Hotels, cafés and home-furnishing shops want a large wall clock that draws the eye when nobody needs the time. The product is an indoor wall clock whose face opens onto a display of slowly turning decorative gears. It must still be a clock first: if the gears stop, the time must go on. Dust and fingers must be kept off the works.

One person hangs it on a single wall screw, sets it from behind and changes its cells without tools. There is no mains lead.

The maker is a clock and homeware factory. Its tool shop builds only tools that open in one straight line, without side-moving cores. Assembly is bench work with hand tools and electric screwdrivers.

| Need | Target or limit |
|---|---|
| Yearly volume | 30,000 |
| Outside diameter | 500 to 700 mm |
| Depth from the wall | 90 mm at most |
| Mass with cells | 4.5 kg at most |
| Hanging | One 4 mm screw with a head up to 8 mm; holds the clock with 120 N more pulled down on the rim |
| Gears in view | At least 8, each taking 15 to 90 s a turn |
| Cells | AA (IEC LR6, up to 14.5 x 50.5 mm) |
| Gear running time | 5 months on a set of cells |
| Time error | 1 minute a month at most |
| Reading | To five minutes, from 6 m |
| Room | 5 to 35 °C, 30 to 80 % humidity |
| Factory cost | 30 euros at most |

**Design reasoning**

**What the wall, the cells and the eye ask for**

At the 4.5 kg limit the clock weighs 44 N. With 120 N more pulled on the rim, the wall screw carries 164 N. Five months is 3,650 h. Taking 2,200 mAh from an AA cell at low drain, the gears may draw 0.6 mA.

**Two drives in one case**

1. *Separate drives.* Driving the gears from the minute shaft would save a motor. But that shaft turns once in 3,600 s, and a 90 s turn needs a 40:1 step-up. A strong movement's 1 N mm would shrink to 0.025 N mm, against an estimated 0.3 N mm for the gears. So a bought quartz movement with its own cell turns the hands, and a bought stepping gear motor on two cells in series turns the gears. A stalled gear cannot stop the time. The motor is specified for 3 V, 0.5 mA, 2.5 rpm and 1.2 N mm; no catalogue type stands behind these figures or its size, so a supplier must confirm them.

2. *600 mm across.* Scaled to 700 mm, this construction would weigh about 3.97 x (7/6)² = 5.4 kg. At 500 mm, with the same gears and frame width, the dial ring outside its teeth would shrink from 107 to 57 mm.

**A ring of gears that cannot lock**

3. *An open chain.* Eleven gear positions circle the movement. A closed ring would lock, because neighbours turn opposite ways and eleven is odd. The pinion at six o'clock therefore drives two branches, which end at ten and eleven o'clock with 2.5 mm between their teeth.

4. *Thirteen gears from four moulds.* There are five gears of 48 teeth, three of 34, four of 23 and the 20-tooth pinion, all of module 1.6. Two 34-tooth gears ride on 23-tooth ones, a level higher. They overlap their neighbours and give depth without another mesh. The large gears turn in 60 x 48/(2.5 x 20) = 58 s, the pinion in 24 s.

5. *Dry running.* Tooth load at the pinion is only 1.2/16 = 0.075 N, so painted ABS is strong enough; its dry wear is to be tested. Backlash is 0.1 + 0.1 + 2 x 0.2 x tan 20° = 0.35 mm. Every gear but the pinion turns on a 3 mm steel screw shoulder with 0.5 mm of end float. The shoulder tightens on a 7 mm steel washer, which spreads an estimated 200 N over 34 mm² of plastic, or 6 MPa. The bare shoulder would bear on 2.5 mm², at about 79 MPa.

**Eighty-one millimetres from wall to front**

6. *Stacking.* The tray's back stands 4 mm off the wall, which leaves room for the hanger. The 16 mm motor fits between tray and gear plate with 0.8 mm to spare. Then come two gear levels, the dial's face at 48 mm, the hands at 54 and 58 mm, and the lens at 67 mm. The minute hand's weight clears the hour hand by 2.3 mm, and the cap nut clears the lens by 3.5 mm.

7. *A hollow frame.* A solid fibreboard ring of 600 mm outside, 508 mm inside and 81 mm depth weighs about 4.9 kg, over the whole limit. An ABS shell 3.2 mm thick replaces it. The lens is 2 mm glass, 1.07 kg. Acrylic would save about half a kilogram that the limit does not ask for, and it scratches.

8. *One clamped stack.* Eight screws pull frame, lens, foam tape, spacer and dial together. The tape's 6,470 mm² at 15 kPa gives 97 N, or 12 N a screw. Radial slots allow 0.85 mm each way for shrinkage.

**A board dial that swells**

9. *Fibreboard, 3 mm.* A moulded dial would need another mould over half a metre wide, so cost decides for cut board. Swelling of 0.4 % adds 1.0 mm to its 261 mm radius, while the tray shrinks about 0.35 mm in the cold. The seat leaves 1.5 mm. The dial is unglued, and three keys centre it.

**Hands the movement can lift**

10. *Thin aluminium with ball tails.* The hands reach 194 and 126 mm. The minute hand alone is out of balance by an estimated 1.6 N mm, more than the movement gives. A 2.5 g steel disc behind its ball takes off 2.5 g x 9.81 x 63 mm = 1.5 N mm.

**Reaching the cells and the wall screw**

11. *Everything from behind.* An 84 mm window gives 13.8 mm of finger room round the movement, whose cell and setting wheel face the wall. The gears' two cells lie under a latched cover, with a finger scoop beside each.

12. *A steel keyhole.* The 1.2 mm plate has a 9 mm entry and a 4.5 mm slot. At 164 N the 4 mm screw bears on it with 164/(4 x 1.2) = 34 MPa.

**Making 30,000 a year**

- Frame, tray, spacer, gear plate and cover: ABS mouldings, all drafted. Slots through the tray floor form the catches without side cores. The frame is gated on its rear edge and painted.
- Gears: ABS, gated behind the rim (pinion: on its centre boss), painted with bores masked.
- Dial and centre disc: routed from one board thickness and painted; inside corners suit the cutter. The dial's ticks are engraved.
- Hands: stamped aluminium, painted. The hour hand's collar is drawn.
- Contacts: stamped, formed and nickel-plated spring steel.
- Hanger and counterweight: stamped steel, zinc plated.
- Bought: movement and its nuts and washers, motor, glass, tape, screws, thrust washers, lead wire, cells.

**Assembly order**

1. Screw the motor behind the gear plate and snap on the pinion.
2. Put each gear or pair and its washer on a screw and drive it in, the pairs last. Check free running.
3. Add rubber washer, movement, centre disc, brass washer and nut.
4. Slide the contacts into the tray, fold their tags and screw on the hanger.
5. Solder the leads to the motor, screw the gear plate into the tray and solder their free ends to the terminals.
6. Lay the dial on its keys; fit the hour hand, then the weighted minute hand and cap nut.
7. Stick tape and lens to the spacer, stand it on the dial, add the frame and drive eight screws from behind.
8. Fit cells and cover.

**Check against the brief**

| Target | Verdict |
|---|---|
| Volume | To be tested on the tools; large gears need most, 150,000 |
| Diameter | Met, 600 mm |
| Depth | Met, 81 mm |
| Mass | Met, 3.97 kg; about 4.05 kg with paint and denser material |
| Hanging | Screw size met; the 120 N pull to be tested through hanger, tray and frame |
| Gears | 11 positions in view; 24 to 58 s a turn at the specified motor speed, to be tested |
| Cells | Size met, AA: two of 14.5 mm and a 1.4 mm rib take 30.4 of the well's 31.5 mm, and 50.5 mm of its 59.3 mm length leaves 8.8 mm for the springs; changing them by hand to be tested on latch and movement |
| Running time | 2,200/0.5 = 4,400 h on paper; to be tested with the motor |
| Time error | To be tested on the movement |
| Reading | Five minutes is 102 mm at the minute hand's tip; not shown, as dark hands pass over bronze gears and a dark dial; the hands need a lighter paint, then a test from 6 m |
| Room | Dial growth and tray shrinkage use 1.4 of 1.5 mm, which leaves too little for moulding and routing tolerances; the seat must grow or the dial shrink, then be tested |
| Dust and fingers | Lens closes the front; dust to be tested, as the case is not sealed |
| Cost | Not costed; parts and labour must be priced against the 30 euros; board dial, four gear moulds and bought drives serve it |

Weak spots; I accept the first and last, the others stay open:

- Scatter can take a stacked pair's end float to 0.7 mm.
- The hour hand grips over only 1.7 mm, and the tightest fit uses most of the play inside its tube. The bought tube's own tolerance must be added to that sum.
- Nothing blocks a reversed cell in the gears' well. One stops the gears; two reverse the motor's supply, which is to be tested. The well needs ribs beside each plus contact, and a leaf there that cannot spring out past them, to keep a flat pole off it.
- The tray's gate marks show when the clock is off the wall.

design.py (build123d, millimetres) builds the pieces and their assembly, and ends with product, the parts list, where each made piece names the folder of its shop programs. Its other words: bodies: what moves as one, the first standing still; joins: how the copies of a body hold; joints: a tree, each at 0 in the pose drawn; couples: gears, screws, belts and cables; cables: drawn only; order: each copy with the way it comes from, and how far; show: about six seconds of the product at work; stands: false if it is held, hung or bolted down; mounted: what a wall, door or bench holds; yearly: how many are made in a year; spec: the ratings, loads, sizes and flows of such a product; turn: leaves its place by turning; tolerances: datums, sizes and fits that matter, by piece. Part 1 of 2:

FILE: design.py
"""Wall clock with a quartz movement and a motor-driven chain of ornamental gears."""
from math import acos, cos, degrees, radians, sin, tan

from build123d import *


# Pieces are drawn with x to the right, y to twelve o'clock and z away from the wall.
RADIUS = 300
DEPTH = 81
WALL, THIN, RIB, DRAFT = 2.5, 2, 1.5, 1
SHELL = 3.2  # wall of the three large mouldings: frame, tray and spacer
FINE_DRAFT = 0.6  # on ribs and teeth

# Levels above the wall
TRAY_Z, PLATE_Z, DIAL_Z, FLANGE_Z, LENS_Z = 4, 24, 45, 55, 67
TRAY_FLOOR_Z, PLATE_FLOOR_Z = TRAY_Z + SHELL, PLATE_Z + WALL

# Frame, lens and spacer
OPENING_R = 254
LENS_R, LENS_T, LENS_ROOM = 261, 2, 1.5
LIP_Z = LENS_Z + LENS_T
SKIRT_H, LIP_T, LIP_W = 60, 1.5, 3.5
FRAME_FACE = [  # from the skirt inward, as end point and radius (0 is straight, below 0 is hollow)
    ((294.5, 64.5), 5), ((280, 76.5), -22), ((278, 76.5), 0),  # rim and cove
    ((273, DEPTH), 5.2), ((271, DEPTH), 0), ((266, 76.5), 5.2),  # large bead
    ((259, 75.5), 4.5), ((OPENING_R, LIP_Z + LIP_T), -12)]  # small bead and lip
FRAME_BACK = [  # the shell's inner face
    (294, 61.3), (289, 62.8), (282.5, 67.5), (278, 73.3), (275.5, 74), (273.2, 77.8), (270.8, 77.8), (268.5, 73.7),
    (262, 73.7), (OPENING_R + LIP_W, LIP_Z)]
FRAME_SCREWS, FRAME_SCREW_R, FRAME_SLOT_L = 8, 277, 5.2  # radial slots in the tray take up shrinkage
FRAME_RIBS, FRAME_RIB, FRAME_RIB_R = 16, 1, 268  # the ribs pass clear of the spacer
SPACER_R, SPACER_RIM_H, SPACER_RIBS, SPACER_PLAY = 255, 5.5, 12, 0.5
FOAM_R, FOAM_W, FOAM_T, FOAM_GAP = 255.5, 4, 3, 2  # drawn free; the lens squeezes it by a third

# Tapping screws: diameter, length, head diameter, head height; pilot and clearance holes
SMALL_SCREW, SMALL_PILOT, SMALL_CLEAR = (2.9, 9.5, 5.5, 2.4), 2.3, 3.4
FRAME_SCREW, FRAME_PILOT, FRAME_CLEAR = (3.5, 13, 6.6, 2.9), 2.8, 4
GEAR_SCREW, GEAR_PILOT, GEAR_FLANGE_D = (2.3, 7, 4.5, 2), 1.85, 6.5
BOSS_D, FRAME_BOSS_D = 6, 7

# Dial and centre disc; teeth are count, tip radius, root radius, gap width at tip and at root
BOARD_T, BOARD_FILLET = 3, 1.2
FACE_Z = DIAL_Z + BOARD_T
SPACER_H = LENS_Z - FOAM_GAP - FACE_Z
DIAL_ROOM = 1.5  # the dial is not glued, and swells freely
DIAL_KEY_L, DIAL_KEY_W, DIAL_KEYS = 5, 2.5, (90, 200, 340)  # three keys centre it, one way round
DIAL_NOTCH = (len(DIAL_KEYS), LENS_R, LENS_R - DIAL_KEY_L, DIAL_KEY_W + 0.3, DIAL_KEY_W + 0.3)
SEAT_R = LENS_R + DIAL_ROOM
DIAL_TEETH, DIAL_PHASE = (42, 138, 147, 11.5, 8), 1
DISC_TEETH, DISC_TURN = (24, 63.5, 57.5, 8.8, 5.2), -2
TICK_R, TRACK_R = 227, 234
LINE_W, DOT_D, ENGRAVE = 1, 6, 0.6  # engraved at the cutters' sizes
MINUTES, HOURS = 60, 12

# Quartz movement: standard 56.4 mm case, 5/16-32 bushing, 5 mm hour tube, 2.8 x 4 mm minute flats
CASE_W, CASE_T, CASE_CORNER, CASE_Z = 56.4, 15.9, 6, 33
BUSH_D, BUSH_PITCH, BUSH_L, BUSH_HOLE = 7.9, 0.8, 19.5, 8.5
TUBE_D, TUBE_L, TUBE_STEP, TUBE_BODY_D, ARBOR_D, ARBOR_IN = 5, 23, 20, 5.8, 3.2, 8
MINUTE_D, MINUTE_FLATS, MINUTE_PITCH, SHOULDER_L, SHAFT_L = 4, 2.8, 0.5, 25, 28.6
WASHER_BORE, PAD_T, WASHER_T, NUT_T = 8.2, 1.5, 0.5, 2.5
CASE_CELL = (0, -19.5, -8.5)
CELL_D, CELL_L = 14.3, 50.3  # IEC LR6 (AA)

# Hands: half outlines from the ball tail to the tip, one curve a row
HAND_T, HAND_PLAY = 0.5, 0.1
COLLAR_H, COLLAR_GRIP = 1.2, 0.04  # the hour hand's drawn collar, a press fit on the tube
COLLAR_LIMITS = (-0.025, 0.01)  # on its bore, which the punch sizes, so that every hand grips
WEIGHT_D, WEIGHT_T = 20, 1  # a steel disc behind the ball balances the minute hand
HUB_R, BALL_R, BALL_X = 12.2, 12.3, -63
TAIL = [[(-55, 5), (-49, 3), (-44.5, 3.8), (-42, 6)], [(-42, 6), (-39.5, 3.3), (-34, 2.1), (-22, 1.9), (-10, 2.2)]]
MINUTE_BLADE = [[(5, 10.9), (14, 7.6), (26, 4.9), (42, 3), (59, 2.3), (73, 3.8), (87, 6.3), (97, 7.5)],
                [(97, 7.5), (101, 5.6), (105, 4.8)], [(105, 4.8), (109, 9.2), (116, 11.6), (128, 8.2), (141, 4.3),
                                                      (155, 2.1), (175, 1.4), (194, 1)]]
HOUR_BLADE = [[(6, 10.4), (12, 6.8), (21, 3.3), (31, 2), (43, 3.5), (52, 6)], [(52, 6), (54.5, 4.5), (58, 4)],
              [(58, 4), (62, 9.5), (71, 14), (80, 9.8), (90, 4.8), (102, 1.9), (114, 1.1), (126, 0.8)]]
TIME = 10 * MINUTES + 10.1  # minutes past twelve
HOUR_Z, MINUTE_Z = CASE_Z + TUBE_STEP + COLLAR_H, CASE_Z + SHOULDER_L

# Gears; a wheel is teeth, radius of its circle of holes, hole diameter and boss diameter
MODULE, PRESSURE_ANGLE, THINNING, SPREAD = 1.6, 20, 0.1, 0.2
LARGE, MEDIUM, SMALL, PINION = (48, 21.5, 15, 13), (34, 14.6, 9, 12), (23, 10, 5.2, 9), (20, 0, 0, 10)
HOLES, HOLE_BEVEL, GEAR_W, RIM_W, WEB_Z, BOSS_H = 6, 0.4, 4.5, 2.2, 1.5, 5
PIT_R, PIT_D, PIT_DEPTH = 15, 1.6, 0.5  # two pits in a large gear's web
SPOKE_W, SPOKE_R, PINION_H = 5, 10.5, 6
HUB_D, HUB_H, STACK = 7, 8.5, 7  # a medium gear sits on a small one's flatted hub, one level up
HUB_FLATS, SOCKET_PLAY, SOCKET_HUB_D = 5.4, 0.2, 10
AXLE_D, AXLE_PLAY, END_FLOAT = 3, 0.2, 0.5  # gears run dry on the screws' shoulders
SEAT_D, SEAT_H, LEAD_IN_ANGLE = 7, 4, 30
THRUST_BORE, THRUST_T = 2.4, 1  # gear and shoulder both stand on a steel washer that covers the seat
SEAT_Z = PLATE_FLOOR_Z + SEAT_H
GEAR_Z = SEAT_Z + THRUST_T
AXLE_L = HUB_H + END_FLOAT
DRIVE = Vector(0, -106.5)
TRAIN = {  # place on the dial: wheel, its driver, direction from the driver, angle of a hole
    "seven": (LARGE, "six", 153, 8), "eight": (SMALL, "seven", 129.5, 203), "nine": (SMALL, "eight", 100.5, 90),
    "ten": (LARGE, "nine", 79, 5), "five": (LARGE, "six", 27, 99), "four": (SMALL, "five", 54.5, 127),
    "three": (LARGE, "four", 76.5, 146), "one": (MEDIUM, "three", 117, 101), "twelve": (LARGE, "one", 163.5, 92),
    "eleven": (SMALL, "twelve", 166.5, 231)}
STACKED = ("nine", "four")  # these carry a medium gear on top
PINION_TURN = 34

# Gear plate and motor
PLATE_R, PLATE_SCREW_R = 152, 136.5
PLATE_SCREW_ANGLES = (50, 130, 202.5, 251, 289, 337.5)
POCKET_W, POCKET_H, DISC_SEAT_D = CASE_W + 0.6, CASE_Z + PAD_T - PLATE_Z, 50
MOTOR_SCREWS = (Vector(6, -26), Vector(-28.5, 27))
MOTOR_BOX, MOTOR_COLLAR_D = (44, 62, 16), 6  # purchase sizes, not from a catalogue
MOTOR_TAGS = ((-4, -33, -8), (-16, -33, -8))
SHAFT_D, SHAFT_FLAT, SHAFT_PLAY, SHAFT_IN, PINION_HUB_L = 4, 0.5, 0.1, 4.5, 4
JAWS, JAW_D, JAW_SLIT = 3, 6, 1.5  # the pinion's slit hub
BEAD_R, BEAD_IN, BEAD_Z = 0.4, 0.2, 0.5 - PINION_HUB_L  # its beads snap into a groove of the shaft

# Back tray, cell well, cover and hanger
TRAY_R, FLANGE_R, WINDOW_W, TRAY_RIB_H = 250, RADIUS - SHELL - 2, 84, 7
WINDOW_CORNER, COLLAR_Z = 8, PLATE_Z - 0.5  # the window round the movement, and its collar's top
WELL, WELL_W, WELL_FLOOR_Z, CELL_PITCH = Vector(0, -195), 31.5, 21, 16
SCOOP_L, SCOOP_W, MARK_L, MARK_DEPTH = 18, 9, 6, 0.4  # finger room and polarity marks
COVER_L, COVER_W, COVER_PLAY, CATCH_W = 68, 74, 0.25, 14
LATCH_ROOM, LATCH_H, BARB, CATCH_Z = 5.3, 14, 1.05, WALL + 0.3  # the legs' meeting stops the latch
LEDGE_Z = TRAY_Z + WALL  # tongue and latch catch on ledges sunk in the floor
COVER_TONGUE_L, COVER_TONGUE_T = 2.5, 1.2
LEG_T, TAB_H, NAIL_LIP = 1.5, 2.5, (6, 1, 1)  # the lip's width, reach and thickness
HANGER, HANGER_SIZE, HANGER_SCREW_X, HANGER_BOSS_Z = Vector(0, 205), (52, 32, 1.2), 18, 15
KEY_D, KEY_SLOT, KEY_Y = 9, 4.5, (-4, 7)  # for a 4 mm wall screw

# Cell contacts
STRIP_T, FOLD_R, FOLD_X, FOLD, LEAF_L = 0.2, 1.2, 13, 165, 6.5
TIP_BEND, TIP_L = 95, 2.5  # the tip lands on the back plate before the leaf yields
BACK_W, BACK_L, LEAF_W = 13, 11.5, 9.5
TONGUE_W, TONGUE_L = 5, 4  # the leaf's narrow end enters a sunk minus pole, 7 across in IEC 60086-2
GROOVE_W, RAIL_LAP = 0.6, 1.5  # the back plates slide down behind rails
TAG_W, TAG_L, TAG_PLAY, TAG_R, RIDGE_H = 4, 9, 0.3, 0.8, 1.2  # folded over a ridge, clear for soldering
SLOT_W = TAG_R + STRIP_T
LEAF_FREE = 14  # preload: degrees that a leaf opens when its cell is out
CONTACT_REACH = 4.5  # from the end wall to the leaf's crest
WELL_L = CELL_L + 2 * CONTACT_REACH
CELL_Y = (CELL_PITCH / 2, -CELL_PITCH / 2)
CELL_Z = WELL_FLOOR_Z - CELL_D / 2

# Recesses as centre, length, width, corner, mouth level and floor level
RECESSES = [
    (HANGER + (0, 1), 14, 24, 4, TRAY_Z, TRAY_Z + 7),  # for the wall screw's head
    (WELL, COVER_L + 2 * COVER_PLAY, COVER_W + 2 * COVER_PLAY, 3, TRAY_Z, TRAY_Z + THIN),
    (WELL, SCOOP_L, WELL_W + 2 * SCOOP_W, 6, TRAY_Z, WELL_FLOOR_Z),  # for a finger beside each cell
    (WELL, WELL_L, WELL_W, 0.3, TRAY_Z, WELL_FLOOR_Z)]
POCKET = ((0, 0), POCKET_W, POCKET_W, CASE_CORNER, 0, POCKET_H)

UP = (Align.CENTER, Align.CENTER, Align.MIN)
DOWN = (Align.CENTER, Align.CENTER, Align.MAX)


def polar(r, angle):
    return Vector(r * cos(radians(angle)), r * sin(radians(angle)))


def level(z):
    return Plane.XY.offset(z)


def lay_out_train():
    """Centre, turn and wheel of each gear, with a tooth in a gap of its driver."""
    gears = {"six": (DRIVE, PINION_TURN, PINION)}
    for name, (wheel, driver, way, hole) in TRAIN.items():
        centre, turn, (driver_teeth, *_) = gears[driver]
        pitch = 360 / wheel[0]
        mesh = way + 180 - pitch / 2 + (way - turn) * driver_teeth / wheel[0]
        distance = MODULE * (driver_teeth + wheel[0]) / 2 + SPREAD
        gears[name] = (centre + polar(distance, way), mesh + pitch * round((hole - mesh) / pitch), wheel)
    return gears


GEARS = lay_out_train()
SINGLE = [name for name in TRAIN if name not in STACKED]
PLATE_SCREWS = [polar(PLATE_SCREW_R, angle) for angle in PLATE_SCREW_ANGLES]
FRAME_BOSSES = [polar(FRAME_SCREW_R, 360 * (i + 0.5) / FRAME_SCREWS) for i in range(FRAME_SCREWS)]
HANGER_SCREWS = [HANGER + (x, 0) for x in (-HANGER_SCREW_X, HANGER_SCREW_X)]


def frame_section():
    """The frame's outer contour, closed behind the wall plane."""
    lean = SKIRT_H * tan(radians(DRAFT))
    with BuildSketch() as section:
        with BuildLine():
            curve = Polyline(FRAME_FACE[-1][0], (OPENING_R, -SKIRT_H), (RADIUS + lean, -SKIRT_H),
                             (RADIUS - lean, SKIRT_H))
            for end, radius in FRAME_FACE:
                curve = RadiusArc(curve @ 1, end, -radius) if radius else Line(curve @ 1, end)
        make_face()
    return section.sketch


def frame_inside():
    """The room behind the frame's shell."""
    lean = SKIRT_H * tan(radians(DRAFT))
    with BuildSketch() as section:
        Polygon((OPENING_R + LIP_W, -SKIRT_H), (RADIUS - SHELL + lean, -SKIRT_H),
                (RADIUS - SHELL - lean, SKIRT_H), *FRAME_BACK, align=None)
    return section.sketch


def make_frame():
    with BuildPart() as hollow:  # the room behind the shell, less the ribs and bosses
        with BuildSketch(Plane.XZ):
            add(frame_inside())
        revolve(axis=Axis.Z)
        with BuildSketch(level(FLANGE_Z)):
            with PolarLocations(FRAME_RIB_R, FRAME_RIBS, 180 / FRAME_SCREWS):
                Rectangle(RADIUS - LENS_R, FRAME_RIB, align=(Align.MIN, Align.CENTER))
        extrude(amount=30, taper=-FINE_DRAFT, mode=Mode.SUBTRACT)
        with Locations(level(FLANGE_Z)), Locations(*FRAME_BOSSES):
            Cone(FRAME_BOSS_D / 2, FRAME_BOSS_D / 2 + 0.3, 28, align=UP, mode=Mode.SUBTRACT)
    with BuildPart() as frame:
        with BuildSketch(Plane.XZ):
            add(frame_section())
            Rectangle(LENS_R, LIP_Z, align=Align.MIN, mode=Mode.SUBTRACT)
            Rectangle(2 * RADIUS, SKIRT_H, align=(Align.MIN, Align.MAX), mode=Mode.SUBTRACT)
        revolve(axis=Axis.Z)
        add(hollow.part, mode=Mode.SUBTRACT)
        with Locations(level(FLANGE_Z)), Locations(*FRAME_BOSSES):
            Cone(FRAME_PILOT / 2, FRAME_PILOT / 2 - 0.18, 18, align=UP, mode=Mode.SUBTRACT)
    return frame.part


def make_spacer():
    """Stands on the dial and carries the foam tape; its rim centres the lens, and its ribs centre it in the tray."""
    lean, rim_r, under, top = 0.3, LENS_R + LENS_ROOM, SPACER_H - SHELL, SPACER_H + SPACER_RIM_H
    with BuildPart() as spacer:
        with BuildSketch(Plane.XZ) as section:
            Polygon((SPACER_R + lean, 0), (SPACER_R + SHELL, 0), (SPACER_R + SHELL + lean, under),
                    (rim_r + SHELL, under), (rim_r + SHELL - lean, top), (rim_r + lean, top), (rim_r, SPACER_H),
                    (SPACER_R, SPACER_H), align=None)
            fillet(section.vertices().group_by(Axis.Y)[1].sort_by(Axis.X)[0], SHELL / 2)
        revolve(axis=Axis.Z)
        with BuildSketch(level(under)), PolarLocations(SPACER_R + 1, SPACER_RIBS):
            Rectangle(SEAT_R - SPACER_PLAY + lean - SPACER_R - 1, RIB, align=(Align.MIN, Align.CENTER))
        extrude(amount=1 - under, taper=FINE_DRAFT)
    return spacer.part


def recess(centre, length, width, corner, bottom, top, wall=0, floor=True):
    """A drafted pocket that opens toward the wall; with a wall, the lump that holds it."""
    top += wall if floor else 0
    with BuildPart() as pocket:
        with BuildSketch(level(top)), Locations(centre):
            RectangleRounded(length + 2 * wall, width + 2 * wall, corner + wall)
        extrude(amount=bottom - top, taper=-DRAFT)
    return pocket.part


def make_tray():
    rebate_z, end_x = TRAY_Z + THIN, WELL_L / 2
    with BuildPart() as tray:
        with BuildSketch(Plane.XZ) as section:
            Polygon((0, TRAY_Z), (TRAY_R, TRAY_Z), (TRAY_R + 1.5, DIAL_Z - SHELL), (SEAT_R + SHELL, DIAL_Z - SHELL),
                    (SEAT_R + SHELL + 0.4, FLANGE_Z - SHELL), (FLANGE_R, FLANGE_Z - SHELL), (FLANGE_R, FLANGE_Z),
                    (SEAT_R + 0.4, FLANGE_Z), (SEAT_R, DIAL_Z), (TRAY_R + 1.5 - SHELL, DIAL_Z),
                    (TRAY_R - SHELL, TRAY_FLOOR_Z), (0, TRAY_FLOOR_Z), align=None)
            for row, radius in ((0, 2 * WALL), (1, 2 * WALL - SHELL)):
                fillet(section.vertices().group_by(Axis.Y)[row].sort_by(Axis.X)[-1], radius)
        revolve(axis=Axis.Z)
        with BuildSketch(level(DIAL_Z)):  # keys for the dial's notches
            with Locations(*[Rot(0, 0, angle) * Pos(SEAT_R + 0.5, 0) for angle in DIAL_KEYS]):
                Rectangle(DIAL_KEY_L, DIAL_KEY_W, align=(Align.MAX, Align.CENTER))
        extrude(amount=BOARD_T - 0.3, taper=FINE_DRAFT)
        # ribs and bosses under the gear plate
        with BuildSketch(level(TRAY_Z + 1)):
            for angle in PLATE_SCREW_ANGLES:
                with Locations(Rot(0, 0, angle) * Pos(PLATE_SCREW_R, 0)):
                    Rectangle(TRAY_R - 1.5 - PLATE_SCREW_R, RIB, align=(Align.MIN, Align.CENTER))
        extrude(amount=TRAY_RIB_H + SHELL - 1, taper=DRAFT)
        for places, top in ((PLATE_SCREWS, PLATE_Z), (HANGER_SCREWS, HANGER_BOSS_Z)):
            with Locations(level(top)), Locations(*places):
                Cone(BOSS_D / 2 + 0.3, BOSS_D / 2, top - TRAY_FLOOR_Z, align=DOWN)
        with Locations(level(PLATE_Z)), Locations(*PLATE_SCREWS):
            Cone(SMALL_PILOT / 2 - 0.15, SMALL_PILOT / 2, 15, align=DOWN, mode=Mode.SUBTRACT)
        with Locations(level(TRAY_Z)), Locations(*HANGER_SCREWS):
            Cone(SMALL_PILOT / 2, SMALL_PILOT / 2 - 0.12, HANGER_BOSS_Z - TRAY_Z, align=UP, mode=Mode.SUBTRACT)
        with BuildSketch(level(FLANGE_Z)), PolarLocations(FRAME_SCREW_R, FRAME_SCREWS, 180 / FRAME_SCREWS):
            SlotOverall(FRAME_SLOT_L, FRAME_CLEAR)
        extrude(amount=-SHELL, mode=Mode.SUBTRACT)
        # recesses, each in a lump of its own
        add([recess(*sizes, THIN) for sizes in RECESSES])
        add([recess(*sizes) for sizes in RECESSES], mode=Mode.SUBTRACT)
        add(recess((0, 0), WINDOW_W, WINDOW_W, WINDOW_CORNER, TRAY_Z, COLLAR_Z, THIN, floor=False))
        with BuildSketch(level(TRAY_Z)):  # window in its collar
            RectangleRounded(WINDOW_W, WINDOW_W, WINDOW_CORNER)
        extrude(amount=COLLAR_Z - TRAY_Z, taper=-FINE_DRAFT, mode=Mode.SUBTRACT)
        with BuildSketch(level(WELL_FLOOR_Z)), Locations(WELL):  # rib between the cells
            Rectangle(CELL_L - 10, RIB - 0.1)
        extrude(amount=-9, taper=DRAFT)
        with BuildSketch(level(WELL_FLOOR_Z)), Locations(WELL):  # rails before the contacts' edges
            rail_x, between = end_x - GROOVE_W - RIB / 2, CELL_PITCH - BACK_W
            with GridLocations(2 * rail_x, CELL_PITCH + BACK_W + RAIL_LAP, 2, 2):
                Rectangle(RIB, 3 * RAIL_LAP)
            with Locations((rail_x, 0)):
                Rectangle(RIB, between + 2 * RAIL_LAP)
                Rectangle(THIN, between - 1, align=(Align.MIN, Align.CENTER))
        extrude(amount=1 - BACK_L, taper=FINE_DRAFT)
        with Locations(level(WELL_FLOOR_Z + THIN)), Locations(WELL):  # ridges and slots for the tags
            with GridLocations(WELL_L - 2 * SLOT_W - RIB, CELL_PITCH, 2, 2):
                Box(RIB, TAG_W + TAG_PLAY, RIDGE_H, align=UP)
            with GridLocations(WELL_L - SLOT_W, CELL_PITCH, 2, 2):
                Box(SLOT_W, TAG_W + TAG_PLAY, THIN, align=DOWN, mode=Mode.SUBTRACT)
        with BuildSketch(level(WELL_FLOOR_Z)), Locations(WELL):  # plus and minus under each cell
            with GridLocations(CELL_L - 2 * MARK_L, CELL_PITCH, 2, 2):
                Rectangle(MARK_L, MARK_L / 5)
            with Locations(*[(side * (CELL_L / 2 - MARK_L), y) for side, y in zip((1, -1), CELL_Y)]):
                Rectangle(MARK_L / 5, MARK_L)
        extrude(amount=MARK_DEPTH, mode=Mode.SUBTRACT)
        # slots for the cover's tongue and latch, which catch behind the floor
        for side in (1, -1):
            with Locations(WELL + (0, side * (COVER_W / 2 + COVER_PLAY - 4.25), rebate_z)):
                Box(CATCH_W + 1, 8.5, THIN, align=UP, mode=Mode.SUBTRACT)
            with Locations(WELL + (0, side * COVER_W / 2, LEDGE_Z)):
                Box(CATCH_W + 1, 8.5, THIN, align=UP, mode=Mode.SUBTRACT)
    return tray.part

def make_gear_plate():
    height, roof = DIAL_Z - PLATE_Z, POCKET_H + WALL
    centres = [GEARS[name][0] for name in TRAIN]
    with BuildPart() as plate:
        with BuildSketch(Plane.XZ) as section:  # floor and the rim that carries the dial
            Polygon((0, 0), (PLATE_R, 0), (PLATE_R + 0.5, height), (PLATE_R + 0.5 - THIN, height),
                    (PLATE_R - THIN, WALL), (0, WALL), align=None)
            for row, radius in ((0, 2 * WALL), (1, WALL)):
                fillet(section.vertices().group_by(Axis.Y)[row].sort_by(Axis.X)[-1], radius)
        revolve(axis=Axis.Z)
        # pocket for the movement, with a sleeve and a ring under the disc
        add(recess(*POCKET, WALL))
        add(recess(*POCKET), mode=Mode.SUBTRACT)
        with BuildSketch(Plane.XZ):
            with Locations((DISC_SEAT_D / 2, roof), (BUSH_HOLE / 2 + THIN / 2, roof)):
                Trapezoid(THIN, height - roof, 90 - DRAFT, align=(Align.CENTER, Align.MIN))
        revolve(axis=Axis.Z)
        with Locations(level(roof)):
            Hole(BUSH_HOLE / 2, WALL)
        # seats for the gears' thrust washers, with a lead-in to each pilot hole
        with Locations(level(WALL)), Locations(*centres):
            Cone(SEAT_D / 2 + 0.1, SEAT_D / 2, SEAT_H, align=UP)
        with Locations(level(WALL + SEAT_H)), Locations(*centres):
            CounterSinkHole(GEAR_PILOT / 2, THRUST_BORE / 2, counter_sink_angle=LEAD_IN_ANGLE)
        with Locations(*PLATE_SCREWS, *[DRIVE + place for place in MOTOR_SCREWS]):
            Hole(SMALL_CLEAR / 2)
        with Locations(DRIVE):
            Hole(MOTOR_COLLAR_D / 2 + 0.1)
    return plate.part


def tooth_gap(teeth, run_out=3):
    """Corners of the gap on the x axis, anticlockwise, with its flanks run out past the tooth tips."""
    _, tip, root, mouth, bottom = teeth
    over, side = run_out / abs(tip - root), 1 if tip > root else -1
    x, y = tip + (tip - root) * over, side * (mouth + (mouth - bottom) * over) / 2
    return [(x, y), (root, side * bottom / 2), (root, -side * bottom / 2), (x, -y)]


def gap_line(teeth):
    with BuildLine() as flanks:
        FilletPolyline(*tooth_gap(teeth), radius=BOARD_FILLET)  # the cutter's corners
    return flanks.wire()


def gap_face(teeth):
    return Face(gap_line(teeth).close())


def make_dial():
    count, tip, *_ = DIAL_TEETH
    with BuildPart() as dial:
        with BuildSketch():
            Circle(LENS_R)
            Circle(tip, mode=Mode.SUBTRACT)
            with PolarLocations(0, count, DIAL_PHASE + 180 / count):
                add(gap_face(DIAL_TEETH), mode=Mode.SUBTRACT)
            with Locations(*[Rot(0, 0, angle) for angle in DIAL_KEYS]):
                add(gap_face(DIAL_NOTCH), mode=Mode.SUBTRACT)
        extrude(amount=BOARD_T)
        with BuildSketch(level(BOARD_T)):  # minute track, ticks and hour dots
            Circle(TRACK_R + LINE_W / 2)
            Circle(TRACK_R - LINE_W / 2, mode=Mode.SUBTRACT)
            with PolarLocations((TICK_R + TRACK_R) / 2, MINUTES):
                SlotOverall(TRACK_R - TICK_R, LINE_W)
            with PolarLocations(TRACK_R, HOURS):
                Circle(DOT_D / 2)
        extrude(amount=-ENGRAVE, mode=Mode.SUBTRACT)
    return dial.part


def make_centre_disc():
    count, tip, *_ = DISC_TEETH
    with BuildPart() as disc:
        with BuildSketch():
            Circle(tip)
            Circle(BUSH_HOLE / 2, mode=Mode.SUBTRACT)
            with PolarLocations(0, count, 180 / count):
                add(gap_face(DISC_TEETH), mode=Mode.SUBTRACT)
        extrude(amount=BOARD_T)
    return disc.part


def gear_outline(teeth):
    """Full-depth teeth, one on the x axis; each flank is the arc through three points of its involute."""
    pitch_r = MODULE * teeth / 2
    base_r = pitch_r * cos(radians(PRESSURE_ANGLE))

    def involute(r):
        angle = acos(min(1, base_r / r))
        return degrees(tan(angle) - angle)

    half = 90 / teeth - degrees(THINNING / 2 / pitch_r) + involute(pitch_r)
    flank = [(r, half - involute(r)) for r in (pitch_r - 1.25 * MODULE, pitch_r, pitch_r + MODULE)]
    (root_r, root_half), _, (tip_r, tip_half) = flank
    with BuildSketch() as outline:
        with BuildLine():
            for i in range(teeth):
                at, following = 360 * i / teeth, 360 * (i + 1) / teeth
                ThreePointArc([polar(r, at - a) for r, a in flank])
                CenterArc((0, 0), tip_r, at - tip_half, 2 * tip_half)
                ThreePointArc([polar(r, at + a) for r, a in reversed(flank)])
                CenterArc((0, 0), root_r, at + root_half, following - at - 2 * root_half)
        make_face()
        fillet(outline.vertices().filter_by(lambda v: Vector(v).length < pitch_r), 0.3 * MODULE)
    return outline.sketch


def gear_blank(wheel, rim_r, back_d, boss_h):
    """Toothed rim, a web sunk from both sides, and the boss."""
    teeth, _, _, boss_d = wheel
    with BuildPart() as blank:
        extrude(gear_outline(teeth), GEAR_W, dir=(0, 0, 1), taper=FINE_DRAFT)
        with BuildSketch(Plane.XZ) as sunk:
            Polygon((back_d / 2, 0), (rim_r, 0), (rim_r - 0.2, WEB_Z), (back_d / 2 + 0.2, WEB_Z), align=None)
            Polygon((0, WEB_Z + THIN), (rim_r - 0.2, WEB_Z + THIN), (rim_r, GEAR_W), (0, GEAR_W), align=None)
            fillet([v for v in sunk.vertices() if v.X > 0 and 0 < v.Y < GEAR_W], 0.5)
        revolve(axis=Axis.Z, mode=Mode.SUBTRACT)
        with Locations(level(WEB_Z + THIN)):
            Cone(boss_d / 2, boss_d / 2 - 0.2, boss_h - WEB_Z - THIN, align=UP)
        fillet(blank.edges().group_by(Axis.Z)[-1], 0.6)
    return blank.part


def make_gear(wheel, back_d=HUB_D):
    teeth, circle_r, hole_d, _ = wheel
    with BuildPart() as gear:
        add(gear_blank(wheel, MODULE * (teeth / 2 - 1.25) - RIM_W, back_d, BOSS_H))
        with Locations(level(HUB_H)):
            Cone(HUB_D / 2 + 0.05, HUB_D / 2, HUB_H - BOSS_H, align=DOWN)
        Hole((AXLE_D + AXLE_PLAY) / 2)
        with Locations(level(WEB_Z + THIN)), PolarLocations(circle_r, HOLES):
            CounterSinkHole(hole_d / 2, hole_d / 2 + HOLE_BEVEL, THIN, 90)
    return gear.part


def make_large_gear():
    with BuildPart() as gear:
        add(make_gear(LARGE))
        with Locations(level(WEB_Z + THIN)), PolarLocations(PIT_R, 2, 180 / HOLES):
            Hole(PIT_D / 2, PIT_DEPTH)
    return gear.part


def make_small_gear():
    with BuildPart() as gear:
        add(make_gear(SMALL))
        with Locations(level(STACK - SOCKET_PLAY)), PolarLocations(HUB_FLATS / 2, 2, -180 / HOLES):
            Box(HUB_D, HUB_D, HUB_H, align=(Align.MIN, Align.CENTER, Align.MIN), mode=Mode.SUBTRACT)
    return gear.part


def make_medium_gear():
    with BuildPart() as gear:
        add(make_gear(MEDIUM, SOCKET_HUB_D))
        with BuildSketch():  # socket for a small gear's hub
            Circle((HUB_D + SOCKET_PLAY) / 2)
            Rectangle(HUB_FLATS + SOCKET_PLAY, 2 * HUB_D, mode=Mode.INTERSECT)
        extrude(amount=HUB_H - STACK, mode=Mode.SUBTRACT)
    return gear.part


def flatted(d):
    """A round section with the motor shaft's flat."""
    with BuildSketch() as section:
        Circle(d / 2)
        with Locations((SHAFT_D / 2 - SHAFT_FLAT, 0)):
            Rectangle(d, d, align=(Align.MIN, Align.CENTER), mode=Mode.SUBTRACT)
    return section.sketch


def make_drive_pinion():
    with BuildPart() as pinion:
        add(gear_blank(PINION, SPOKE_R + 0.8, JAW_D, PINION_H))
        with BuildSketch(level(WEB_Z)) as windows:
            Circle(SPOKE_R)
            with PolarLocations(0, HOLES // 2, 180 / HOLES, 180):
                Rectangle(3 * SPOKE_R, SPOKE_W, mode=Mode.SUBTRACT)
            fillet(windows.vertices(), 0.6)
        extrude(amount=THIN, mode=Mode.SUBTRACT)
        with Locations(level(PINION_H)):
            Cone(2.5, 2, 0.6, align=UP)
        # one jaw carries the flat that drives; beads in the other two keep the pinion on
        Cone(JAW_D / 2 - 0.05, JAW_D / 2, PINION_HUB_L, align=DOWN)
        with BuildSketch(level(SHAFT_IN)):
            add(flatted(SHAFT_D + SHAFT_PLAY))
        extrude(amount=-SHAFT_IN - PINION_HUB_L, mode=Mode.SUBTRACT)
        with Locations(level(BEAD_Z)):
            Torus(SHAFT_D / 2 - BEAD_IN + BEAD_R, BEAD_R)
        with BuildSketch(level(WEB_Z)), PolarLocations(JAW_D / 2, JAWS, 180 / JAWS):
            Rectangle(JAW_D / 2, JAW_SLIT)
        extrude(amount=-WEB_Z - PINION_HUB_L, taper=-DRAFT, mode=Mode.SUBTRACT)
    return pinion.part


def hand_outline(blade):
    with BuildSketch() as outline:
        for curves in (TAIL, blade):
            with BuildLine():
                for points in curves:
                    Spline(points)
                    Spline([(x, -y) for x, y in points])
                for x, y in (curves[0][0], curves[-1][-1]):
                    Line((x, -y), (x, y))
            make_face()
        Circle(HUB_R)
        with Locations((BALL_X, 0)):
            Circle(BALL_R)
        fillet(outline.vertices(), 0.5)
    return outline.sketch


def minute_section(play=0):
    """The minute shaft's two flats."""
    with BuildSketch() as section:
        Circle((MINUTE_D + play) / 2)
        Rectangle(2 * MINUTE_D, MINUTE_FLATS + play, mode=Mode.INTERSECT)
    return section.sketch


def make_minute_hand():
    with BuildPart() as hand:
        with BuildSketch():
            add(hand_outline(MINUTE_BLADE))
            add(minute_section(HAND_PLAY), mode=Mode.SUBTRACT)
        extrude(amount=HAND_T)
    return hand.part


def make_counterweight():
    with BuildPart() as weight:
        Cylinder(WEIGHT_D / 2, WEIGHT_T, align=UP)
    return weight.part


def make_hour_hand():
    bore = TUBE_D - COLLAR_GRIP
    with BuildPart() as hand:
        extrude(hand_outline(HOUR_BLADE), HAND_T, dir=(0, 0, 1))
        Cylinder((bore + HAND_T) / 2, COLLAR_H, align=DOWN)
        Hole(bore / 2)
    return hand.part


def latch_section():
    """Outside of the cover's folded latch, with its barb and finger tab, in y and z."""
    edge, root = COVER_W / 2, COVER_W / 2 - LATCH_ROOM
    with BuildSketch(Plane.YZ) as section:
        Polygon((root - 0.2, 0), (edge - 0.1 - LEG_T, 0), (edge - LEG_T, -TAB_H), (edge - 0.2, -TAB_H),
                (edge - 0.1, CATCH_Z), (edge + BARB, CATCH_Z), (edge + BARB, CATCH_Z + 0.5), (edge - 0.3, CATCH_Z + 4),
                (edge - 0.5, LATCH_H), (root + 0.2, LATCH_H), align=None)
        fillet(section.vertices().group_by(Axis.Y)[-1], 2)
    return section.sketch


def over_nail_lip():
    """The room over the tab's lip, which parts the barb in two."""
    edge, (width, _, thickness) = COVER_W / 2, NAIL_LIP
    with BuildPart() as room:
        with BuildSketch(level(thickness - TAB_H)), Locations((0, edge - 0.25)):
            Rectangle(width, LATCH_ROOM, align=(Align.CENTER, Align.MIN))
        extrude(amount=LATCH_H + TAB_H, taper=-DRAFT)
    return room.part


def latch_envelope():
    with BuildPart() as latch:
        extrude(latch_section(), CATCH_W, both=True)
        with BuildSketch():
            Rectangle(CATCH_W, 2 * COVER_W)
        extrude(amount=LATCH_H + 1, both=True, taper=DRAFT, mode=Mode.INTERSECT)
    return latch.part


def make_cell_cover():
    edge, root = COVER_W / 2, COVER_W / 2 - LATCH_ROOM
    with BuildPart() as cover:
        with BuildSketch():
            RectangleRounded(COVER_L, COVER_W, 3)
            with Locations((0, root + 1)):
                Rectangle(CATCH_W + 3, LATCH_ROOM, align=(Align.CENTER, Align.MIN), mode=Mode.SUBTRACT)
        extrude(amount=THIN)
        add(latch_envelope())
        with BuildSketch(Plane.YZ) as fold:
            top, inner, outer = LATCH_H - LEG_T, root - 0.2 + LEG_T, edge - 0.1 - LEG_T
            Polygon((inner, 0), (outer, 0), (outer - 0.4, top), (inner + 0.4, top), align=None)
            fillet(fold.vertices().group_by(Axis.Y)[-1], 0.7)
        extrude(amount=CATCH_W / 2, both=True, mode=Mode.SUBTRACT)
        with Locations((0, edge - 0.25, -TAB_H)):  # lip for a fingernail
            Box(*NAIL_LIP, align=(Align.CENTER, Align.MIN, Align.MIN))
        add(over_nail_lip(), mode=Mode.SUBTRACT)
        with BuildSketch(Plane.YZ):  # tongue
            tip, top = -edge - COVER_TONGUE_L, CATCH_Z + 0.5 + COVER_TONGUE_T
            Polygon((-edge, THIN), (-edge + 3, THIN), (-edge + 2, top), (tip, top), (tip, top - COVER_TONGUE_T),
                    (-edge, CATCH_Z), align=None)
        extrude(amount=CATCH_W / 2, both=True)
    return cover.part


def make_contact(leaves, turned=True):
    """A back plate that stands on the well's floor, with a folded leaf and a tag at each y of leaves."""
    mid_r, mid_z = FOLD_R + STRIP_T / 2, STRIP_T / 2
    neck_l = THIN + RIDGE_H - TAG_R
    with BuildPart() as contact:
        with BuildSketch() as back:
            Rectangle(BACK_L, max(leaves) - min(leaves) + BACK_W, align=(Align.MIN, Align.CENTER))
            fillet(back.vertices(), 0.5)
        extrude(amount=STRIP_T)
        for y in leaves:
            with BuildSketch(Plane.XZ.offset(-y)):
                with BuildLine():
                    neck = Line((BACK_L, mid_z), (FOLD_X, mid_z))
                    fold = JernArc(neck @ 1, neck % 1, mid_r, FOLD)
                    leaf = PolarLine(fold @ 1, LEAF_L - TONGUE_L, direction=fold % 1)
                trace(line_width=STRIP_T)
            extrude(amount=LEAF_W / 2, both=True)
            with BuildSketch(Plane.XZ.offset(-y)):
                with BuildLine():
                    tongue = PolarLine(leaf @ 1, TONGUE_L, direction=leaf % 1)
                    crest = JernArc(tongue @ 1, tongue % 1, mid_r, TIP_BEND)
                    PolarLine(crest @ 1, TIP_L, direction=crest % 1)
                trace(line_width=STRIP_T)
            extrude(amount=TONGUE_W / 2, both=True)
            with BuildSketch(Plane.XZ.offset(-y)):  # the tag is folded flat behind the floor
                with BuildLine():
                    tag = Line((0, mid_z), (-neck_l, mid_z))
                    if turned:
                        tag = JernArc(tag @ 1, tag % 1, TAG_R + mid_z, -90)
                    PolarLine(tag @ 1, TAG_L - neck_l - (tag.length if turned else 0), direction=tag % 1)
                trace(line_width=STRIP_T)
            extrude(amount=TAG_W / 2, both=True)
    return contact.part


def make_terminal(turned=True):
    return make_contact([0], turned)


def make_bridge_contact(turned=True):
    return make_contact(CELL_Y, turned)


def make_hanger():
    length, width, thickness = HANGER_SIZE
    with BuildPart() as hanger:
        with BuildSketch() as outline:
            RectangleRounded(length, width, 5)
            with Locations((0, KEY_Y[0])):
                Circle(KEY_D / 2, mode=Mode.SUBTRACT)
            with Locations((0, sum(KEY_Y) / 2)):
                SlotCenterToCenter(KEY_Y[1] - KEY_Y[0], KEY_SLOT, rotation=90, mode=Mode.SUBTRACT)
            with GridLocations(2 * HANGER_SCREW_X, 0, 2, 1):
                Circle(SMALL_CLEAR / 2, mode=Mode.SUBTRACT)
        extrude(amount=thickness)
    return hanger.part


# Bought parts

def make_lens():
    with BuildPart() as lens:
        Cylinder(LENS_R, LENS_T, align=UP)
    return lens.part


def make_foam_tape():
    return make_washer(2 * FOAM_R, 2 * (FOAM_R + FOAM_W), FOAM_T)


def make_movement():
    with BuildPart() as case:
        with BuildSketch():
            RectangleRounded(CASE_W, CASE_W, CASE_CORNER)
        extrude(amount=-CASE_T)
        Cylinder(BUSH_D / 2, BUSH_L, align=UP)
        with Locations(level(-ARBOR_IN)):
            Cylinder(TUBE_BODY_D / 2 + 0.05, BUSH_L + ARBOR_IN, align=UP, mode=Mode.SUBTRACT)
        with Locations(CASE_CELL):  # cell bay with two lips; its sprung contacts are one with the case
            Cylinder(CELL_D / 2 + 0.25, CELL_L + 3.6, rotation=(0, 90, 0), mode=Mode.SUBTRACT)
            Box(CELL_L + 3.6, CELL_D - 0.7, CASE_T, align=DOWN, mode=Mode.SUBTRACT)
            with Locations(level(-3)), GridLocations(CELL_L + 0.3, 0, 2, 1):
                Box(0.3, 5, 11, align=UP)
        with Locations((17, 14, -CASE_T)):  # setting wheel
            Cylinder(6, 1.5, align=DOWN)
    return case.part


def make_hour_tube():
    with BuildPart() as tube:
        Cylinder(TUBE_D / 2, TUBE_L, align=UP)
        with Locations(level(THIN - ARBOR_IN)):  # its step seats the hand and holds it square
            Cylinder(TUBE_BODY_D / 2, TUBE_STEP + ARBOR_IN - THIN, align=UP)
        Hole(ARBOR_D / 2 + 0.05)
    return tube.part


def make_minute_shaft():
    with BuildPart() as shaft:
        with Locations(level(-ARBOR_IN)):
            Cylinder(ARBOR_D / 2, SHOULDER_L + ARBOR_IN, align=UP)
            Cylinder(TUBE_BODY_D / 2, THIN - 0.1, align=UP)
        with Locations(level(SHOULDER_L)):
            Cylinder(TUBE_D / 2 - 0.1, SHOULDER_L - TUBE_L - 0.1, align=DOWN)
        with BuildSketch(level(SHOULDER_L)):
            add(minute_section())
        extrude(amount=SHAFT_L - SHOULDER_L)
    return shaft.part


def make_cap_nut():
    with BuildPart() as nut:
        Cylinder(4, 5, align=UP)
        fillet(nut.edges().group_by(Axis.Z)[-1], 2.5)
        Cylinder(MINUTE_D / 2, 3.8, align=UP, mode=Mode.SUBTRACT)
    return nut.part


def make_bushing_nut():
    with BuildPart() as nut:
        with BuildSketch():
            RegularPolygon(5.5, 6, major_radius=False)
            Circle(BUSH_D / 2, mode=Mode.SUBTRACT)
        extrude(amount=NUT_T)
    return nut.part


def make_washer(bore, outside, thickness):
    with BuildPart() as washer:
        Cylinder(outside / 2, thickness, align=UP)
        Hole(bore / 2)
    return washer.part


def make_motor():
    with BuildPart() as motor:
        with Locations((MOTOR_SCREWS[0] + MOTOR_SCREWS[1]) / 2):
            Box(*MOTOR_BOX, align=DOWN)
        fillet(motor.edges().filter_by(Axis.Z), 4)
        with Locations(*MOTOR_SCREWS):
            Hole(SMALL_PILOT / 2, 10)
        Cylinder(MOTOR_COLLAR_D / 2, THIN, align=UP)
        Hole(SHAFT_D / 2 + 0.05, 10)
        with Locations(*MOTOR_TAGS):
            Box(3, 6, 0.4)
    return motor.part


def make_motor_shaft():
    with BuildPart() as shaft:
        with Locations(level(-10)):
            Cylinder(SHAFT_D / 2, 10 + WALL, align=UP)
        extrude(flatted(SHAFT_D), GEAR_Z + SHAFT_IN - PLATE_Z)
        with Locations(level(GEAR_Z + BEAD_Z - PLATE_Z)):  # clip groove
            Torus(SHAFT_D / 2 - BEAD_IN + BEAD_R, BEAD_R + 0.05, mode=Mode.SUBTRACT)
    return shaft.part


def make_screw(d, length, head_d, head_h):
    with BuildPart() as screw:
        with BuildSketch(Plane.XZ) as section:
            Polygon((0, -length), (0.1 * d, -length), (d / 2, 0.8 * d - length), (d / 2, 0), (head_d / 2, 0),
                    (head_d / 2, head_h), (0, head_h), align=None)
            fillet(section.vertices().group_by(Axis.Y)[-1].sort_by(Axis.X)[-1], 0.45 * head_h)
        revolve(axis=Axis.Z)
        with Locations(level(head_h)), PolarLocations(0, 2, 0, 180):
            Box(d, d / 4, head_h / 2, align=DOWN, mode=Mode.SUBTRACT)
    return screw.part


def make_gear_screw(shoulder_l):
    """Washer head and plain shoulder; the origin is the shoulder's end, which bears on the thrust washer."""
    d, thread_l, *head = GEAR_SCREW
    with BuildPart() as screw:
        with Locations(level(shoulder_l)):
            add(make_screw(d, shoulder_l + thread_l, *head))
            Cylinder(GEAR_FLANGE_D / 2, 0.6, align=UP)
        Cylinder(AXLE_D / 2, shoulder_l, align=UP)
    return screw.part


def make_cell():
    with BuildPart() as cell:
        Cylinder(CELL_D / 2, CELL_L - 1.2, align=UP)
        chamfer(cell.edges().filter_by(GeomType.CIRCLE), 0.4)
        Cylinder(2.55, CELL_L, align=UP)
    return cell.part


def at(place, z, turn=0):
    """A place on the clock as it hangs, with its face toward -y."""
    return Pos(0, 0, RADIUS) * Rot(90, 0, 0) * Pos(Vector(place) + (0, 0, z)) * Rot(0, 0, turn)


def point(place, z=0):
    return list(at(place, z).position)


def wheels(wheel):
    return [name for name in TRAIN if TRAIN[name][0] == wheel]


CENTRE, FLIP, LYING = (0, 0), Rot(180, 0, 0), Pos(-CELL_L / 2, 0) * Rot(0, 90, 0)
MINUTE_TURN, HOUR_TURN = 90 - 360 * TIME / MINUTES, 90 - 360 * TIME / MINUTES / HOURS

if __name__ == "__main__":
    large, medium, small = make_large_gear(), make_medium_gear(), make_small_gear()
    small_screw, frame_screw = make_screw(*SMALL_SCREW), make_screw(*FRAME_SCREW)
    gear_screw, long_gear_screw = make_gear_screw(AXLE_L), make_gear_screw(AXLE_L + STACK)

    thrust_washer = make_washer(THRUST_BORE, SEAT_D, THRUST_T)
    terminal, cell = make_terminal(), make_cell()
    assembly = Compound(children=[
        at(CENTRE, 0) * make_frame(),  # Frame-1
        at(CENTRE, LENS_Z) * make_lens(),  # Lens-1
        at(CENTRE, FACE_Z) * make_spacer(),  # Spacer-1
        at(CENTRE, FACE_Z + SPACER_H) * make_foam_tape(),  # Foam tape-1
        at(CENTRE, 0) * make_tray(),  # Tray-1
        at(CENTRE, PLATE_Z) * make_gear_plate(),  # Gear plate-1
        at(CENTRE, DIAL_Z) * make_dial(),  # Dial-1
        at(CENTRE, DIAL_Z, DISC_TURN) * make_centre_disc(),  # Centre disc-1
        *[at(GEARS[n][0], GEAR_Z, GEARS[n][1]) * large for n in wheels(LARGE)],  # Large gear
        *[at(GEARS[n][0], GEAR_Z, GEARS[n][1]) * small for n in wheels(SMALL)],  # Small gear
        *[at(GEARS[n][0], GEAR_Z, GEARS[n][1]) * medium for n in wheels(MEDIUM)],  # Medium gear
        *[at(GEARS[n][0], GEAR_Z + STACK, GEARS[n][1] - 180 / HOLES) * medium for n in STACKED],  # Medium gear
        at(DRIVE, GEAR_Z, PINION_TURN) * make_drive_pinion(),  # Drive pinion-1
        *[at(GEARS[n][0], GEAR_Z) * gear_screw for n in SINGLE],  # Gear screw
        *[at(GEARS[n][0], GEAR_Z) * long_gear_screw for n in STACKED],  # Long gear screw
        *[at(GEARS[n][0], SEAT_Z) * thrust_washer for n in TRAIN],  # Thrust washer
        at(DRIVE, PLATE_Z) * make_motor(),  # Gear motor-1
        at(DRIVE, PLATE_Z, PINION_TURN) * make_motor_shaft(),  # Motor shaft-1
        at(CENTRE, CASE_Z) * make_movement(),  # Movement-1
        at(CENTRE, CASE_Z) * make_hour_tube(),  # Hour tube-1
        at(CENTRE, CASE_Z, MINUTE_TURN) * make_minute_shaft(),  # Minute shaft-1
        at(CENTRE, CASE_Z) * make_washer(WASHER_BORE, 20, PAD_T),  # Rubber washer-1
        at(CENTRE, FACE_Z) * make_washer(WASHER_BORE, 15, WASHER_T),  # Brass washer-1
        at(CENTRE, FACE_Z + WASHER_T) * make_bushing_nut(),  # Bushing nut-1
        at(CENTRE, HOUR_Z, HOUR_TURN) * make_hour_hand(),  # Hour hand-1
        at(CENTRE, MINUTE_Z, MINUTE_TURN) * make_minute_hand(),  # Minute hand-1
        at(polar(BALL_X, MINUTE_TURN), MINUTE_Z - WEIGHT_T) * make_counterweight(),  # Counterweight-1
        at(CENTRE, MINUTE_Z + HAND_T) * make_cap_nut(),  # Cap nut-1
        *[at(WELL + (WELL_L / 2, y), WELL_FLOOR_Z, 180) * Rot(0, 90, 0) * terminal for y in CELL_Y],  # Terminal
        at(WELL - (WELL_L / 2, 0), WELL_FLOOR_Z) * Rot(0, 90, 0) * make_bridge_contact(),  # Bridge contact-1
        *[at(WELL + (0, y), CELL_Z, turn) * LYING * cell for y, turn in zip(CELL_Y, (0, 180))],  # Cell
        at(CASE_CELL, CASE_Z) * LYING * cell,  # Cell-3
        at(WELL, TRAY_Z) * make_cell_cover(),  # Cell cover-1
        at(HANGER, TRAY_Z - HANGER_SIZE[2]) * make_hanger(),  # Hanger-1
        *[at(DRIVE + place, PLATE_FLOOR_Z) * small_screw for place in MOTOR_SCREWS],  # Screw
        *[at(place, PLATE_FLOOR_Z) * small_screw for place in PLATE_SCREWS],  # Screw
        *[at(place, TRAY_Z - HANGER_SIZE[2]) * FLIP * small_screw for place in HANGER_SCREWS],  # Screw
        *[at(place, FLANGE_Z - SHELL) * FLIP * frame_screw for place in FRAME_BOSSES],  # Frame screw
    ])


def copies(piece, first, last):
    return [f"{piece}-{i}" for i in range(first, last + 1)]


def thread(male, d, pitch, start, end):
    return [{"male": male, "d": d, "pitch": pitch, "from": [0, 0, start], "to": [0, 0, end]}]


def put(names, way, travel=40):
    return {"put": names, "from": way, "travel": travel}


def shoulder_screw(shoulder_l):
    d, thread_l = GEAR_SCREW[:2]
    return {"bought": f"washer-head shoulder tapping screw {d} x {thread_l}, shoulder {AXLE_D} x {shoulder_l:g} +0.1",
            "material": "cold-heading steel C10C", "finish": "blackened steel",
            "threads": thread(True, d, -1, 0, -thread_l)}


def gear_steps(name):
    """A gear and its washer go on their screw, and all into the plate."""
    on_screw = ([TOP_COPY[name]] if name in STACKED else []) + [GEAR_COPY[name], WASHER_COPY[name]]
    return [{"group": name, "steps": [{"put": [SCREW_COPY[name]]}, *[put([copy], BACK) for copy in on_screw]]},
            put([f"@{name}"], FRONT)]


def hinge(name, place, z, **more):
    return {"name": name, "type": "hinge", "on": "case", "moves": name, "at": point(place, z), "axis": BACK, **more}


def lead(y, tag, colour):
    """From a terminal's tag, over the cell well and behind the gear plate to a tag of the motor."""
    start = point(WELL + (WELL_L / 2 - 5, y), WELL_FLOOR_Z + THIN + RIDGE_H + 0.8)
    over = point(WELL + (tag[0] + 10, WELL_W / 2 + 5), WELL_FLOOR_Z + 6)
    end = point(DRIVE + tag - (0, 2), PLATE_Z)
    return {"d": 1.2, "finish": colour,
            "through": [["case", start, [-0.95, -0.3, 0]], ["case", over, [-0.3, 0.4, 0.9]], ["case", end, [0, 0, 1]]]}


FRONT, BACK = [0, -1, 0], [0, 1, 0]
GEAR_COPY = {"six": "Drive pinion-1"} | {
    name: f"{piece}-{i}" for piece, wheel in (("Large gear", LARGE), ("Medium gear", MEDIUM), ("Small gear", SMALL))
    for i, name in enumerate(wheels(wheel), 1)}
TOP_COPY = dict(zip(STACKED, copies("Medium gear", 2, 3)))
SCREW_COPY = dict(zip([*SINGLE, *STACKED], copies("Gear screw", 1, len(SINGLE)) + copies("Long gear screw", 1, 2)))
WASHER_COPY = dict(zip(TRAIN, copies("Thrust washer", 1, len(TRAIN))))
MOVEMENT = "high-torque quartz clock movement 1.5 V, 28.6 mm shaft, 1 N mm at the minute hand"
# half a year on two cells at 0.5 mA; the dry train takes about 0.3 N mm
MOTOR = "stepping gear motor for moving-gear clocks 3 V 0.0015 W, 2.5 rpm, 1.2 N mm"
BLACK, BRONZE, DARK_BRONZE = "#1d1e24 plastic", "#6b5030 paint", "#3a2d1c paint"
CONTACT = {"material": "spring steel", "finish": "nickel", "flexible": True, "set": True}

product = {
    "name": "Wall clock with moving gears",
    "yearly": 30000,
    "pieces": {
        "Frame": {"folder": "frame", "material": "ABS", "finish": "#433d3d paint"},
        "Spacer": {"folder": "spacer", "material": "ABS", "finish": BLACK},
        "Tray": {"folder": "tray", "material": "ABS", "finish": BLACK},
        "Gear plate": {"folder": "gear_plate", "material": "ABS", "finish": BLACK},
        "Cell cover": {"folder": "cell_cover", "material": "ABS", "finish": BLACK},
        "Dial": {"folder": "dial", "material": "MDF", "finish": "#564d4a paint"},
        "Centre disc": {"folder": "centre_disc", "material": "MDF", "finish": "#c6bdb0 paint"},
        "Large gear": {"folder": "large_gear", "material": "ABS", "finish": BRONZE},
        "Medium gear": {"folder": "medium_gear", "material": "ABS", "finish": BRONZE},
        "Small gear": {"folder": "small_gear", "material": "ABS", "finish": BRONZE},
        "Drive pinion": {"folder": "drive_pinion", "material": "ABS", "finish": BRONZE},
        "Hour hand": {"folder": "hour_hand", "material": "aluminium 5052-H32", "finish": DARK_BRONZE},
        "Minute hand": {"folder": "minute_hand", "material": "aluminium 5052-H32", "finish": DARK_BRONZE},
        "Counterweight": {"folder": "counterweight", "material": "steel DC01", "finish": "zinc steel"},
        "Terminal": {"folder": "terminal", **CONTACT},
        "Bridge contact": {"folder": "bridge_contact", **CONTACT},
        "Hanger": {"folder": "hanger", "material": "steel DC01", "finish": "zinc steel"},
        "Lens": {"bought": "glass pane 522 x 2, ground edge", "material": "glass", "finish": "clear", "grams": 1070},
        "Foam tape": {"bought": "soft double-sided foam tape 4 x 3, 15 kPa at a third, 1620 long", "material": "foam",
                      "finish": "black rubber", "grams": 1},
        "Movement": {"bought": MOVEMENT, "material": "ABS", "finish": "black plastic", "grams": 32,
                     "threads": thread(True, BUSH_D, BUSH_PITCH, 0, BUSH_L)},
        "Hour tube": {"bought": MOVEMENT, "material": "acetal (POM)", "finish": "white plastic", "grams": 1},
        "Minute shaft": {"bought": MOVEMENT, "material": "brass C360", "finish": "brass", "grams": 2,
                         "threads": thread(True, MINUTE_D, MINUTE_PITCH, SHOULDER_L, SHAFT_L)},
        "Rubber washer": {"bought": "rubber washer 8.2 x 20 x 1.5", "material": "rubber", "finish": "black rubber"},
        "Brass washer": {"bought": "brass washer 8.2 x 15 x 0.5", "material": "brass C260", "finish": "brass"},
        "Bushing nut": {"bought": "clock movement nut 5/16-32", "material": "brass C360", "finish": "brass",
                        "threads": thread(False, BUSH_D, BUSH_PITCH, 0, NUT_T)},
        "Cap nut": {"bought": "clock hand cap nut M4x0.5", "material": "brass C360", "finish": DARK_BRONZE,
                    "threads": thread(False, MINUTE_D, MINUTE_PITCH, 0, 3.8)},
        "Gear motor": {"bought": MOTOR, "material": "ABS", "finish": "black plastic", "grams": 45},
        "Motor shaft": {"bought": MOTOR, "material": "steel C45", "finish": "steel", "grams": 2},
        "Cell": {"bought": "CELL AA"},
        "Gear screw": shoulder_screw(AXLE_L),
        "Long gear screw": shoulder_screw(AXLE_L + STACK),
        "Thrust washer": {"bought": f"flat steel washer {THRUST_BORE} x {SEAT_D} x {THRUST_T}, 200 HV",
                          "material": "steel C45", "finish": "blackened steel"},
        "Screw": {"bought": "TAPPING 2.9x9.5", "finish": "blackened steel"},
        "Frame screw": {"bought": "TAPPING 3.5x13"},
    },
    "bodies": {
        "case": ["Tray-1"],
        "minute": ["Minute shaft-1", "Minute hand-1", "Counterweight-1", "Cap nut-1"],
        "hour": ["Hour tube-1", "Hour hand-1"],
        "gear six": ["Motor shaft-1", "Drive pinion-1"],
        **{f"gear {n}": [GEAR_COPY[n]] + ([TOP_COPY[n]] if n in STACKED else []) for n in TRAIN},
    },
    "joins": [
        ["Foam tape-1", "Spacer-1", "glue"], ["Lens-1", "Foam tape-1", "glue"],
        ["Counterweight-1", "Minute hand-1", "glue"],
        ["Cell cover-1", "Tray-1", "snap"], ["Cell-3", "Movement-1", "snap"],
        ["Hour hand-1", "Hour tube-1", "press"], ["Drive pinion-1", "Motor shaft-1", "snap"],
    ],
    "joints": [
        hinge("minute", CENTRE, CASE_Z, holds_by=["Minute shaft-1", "Movement-1"]),
        hinge("hour", CENTRE, CASE_Z),
        *[hinge(f"gear {n}", GEARS[n][0], GEAR_Z) for n in GEARS],
    ],
    "couples": [  # tube and shaft don't mesh: the movement's own wheels lie between them
        {"follows": "hour", "drive": "minute", "ratio": 1 / HOURS, "between": ["Hour tube-1", "Minute shaft-1"]},
        *[{"follows": f"gear {n}", "drive": f"gear {driver}", "ratio": -GEARS[driver][2][0] / wheel[0],
           "between": [GEAR_COPY[n], GEAR_COPY[driver]]} for n, (wheel, driver, _, _) in TRAIN.items()],
    ],
    "cables": [lead(CELL_Y[0], MOTOR_TAGS[0], "red plastic"), lead(CELL_Y[1], MOTOR_TAGS[1], "black plastic")],
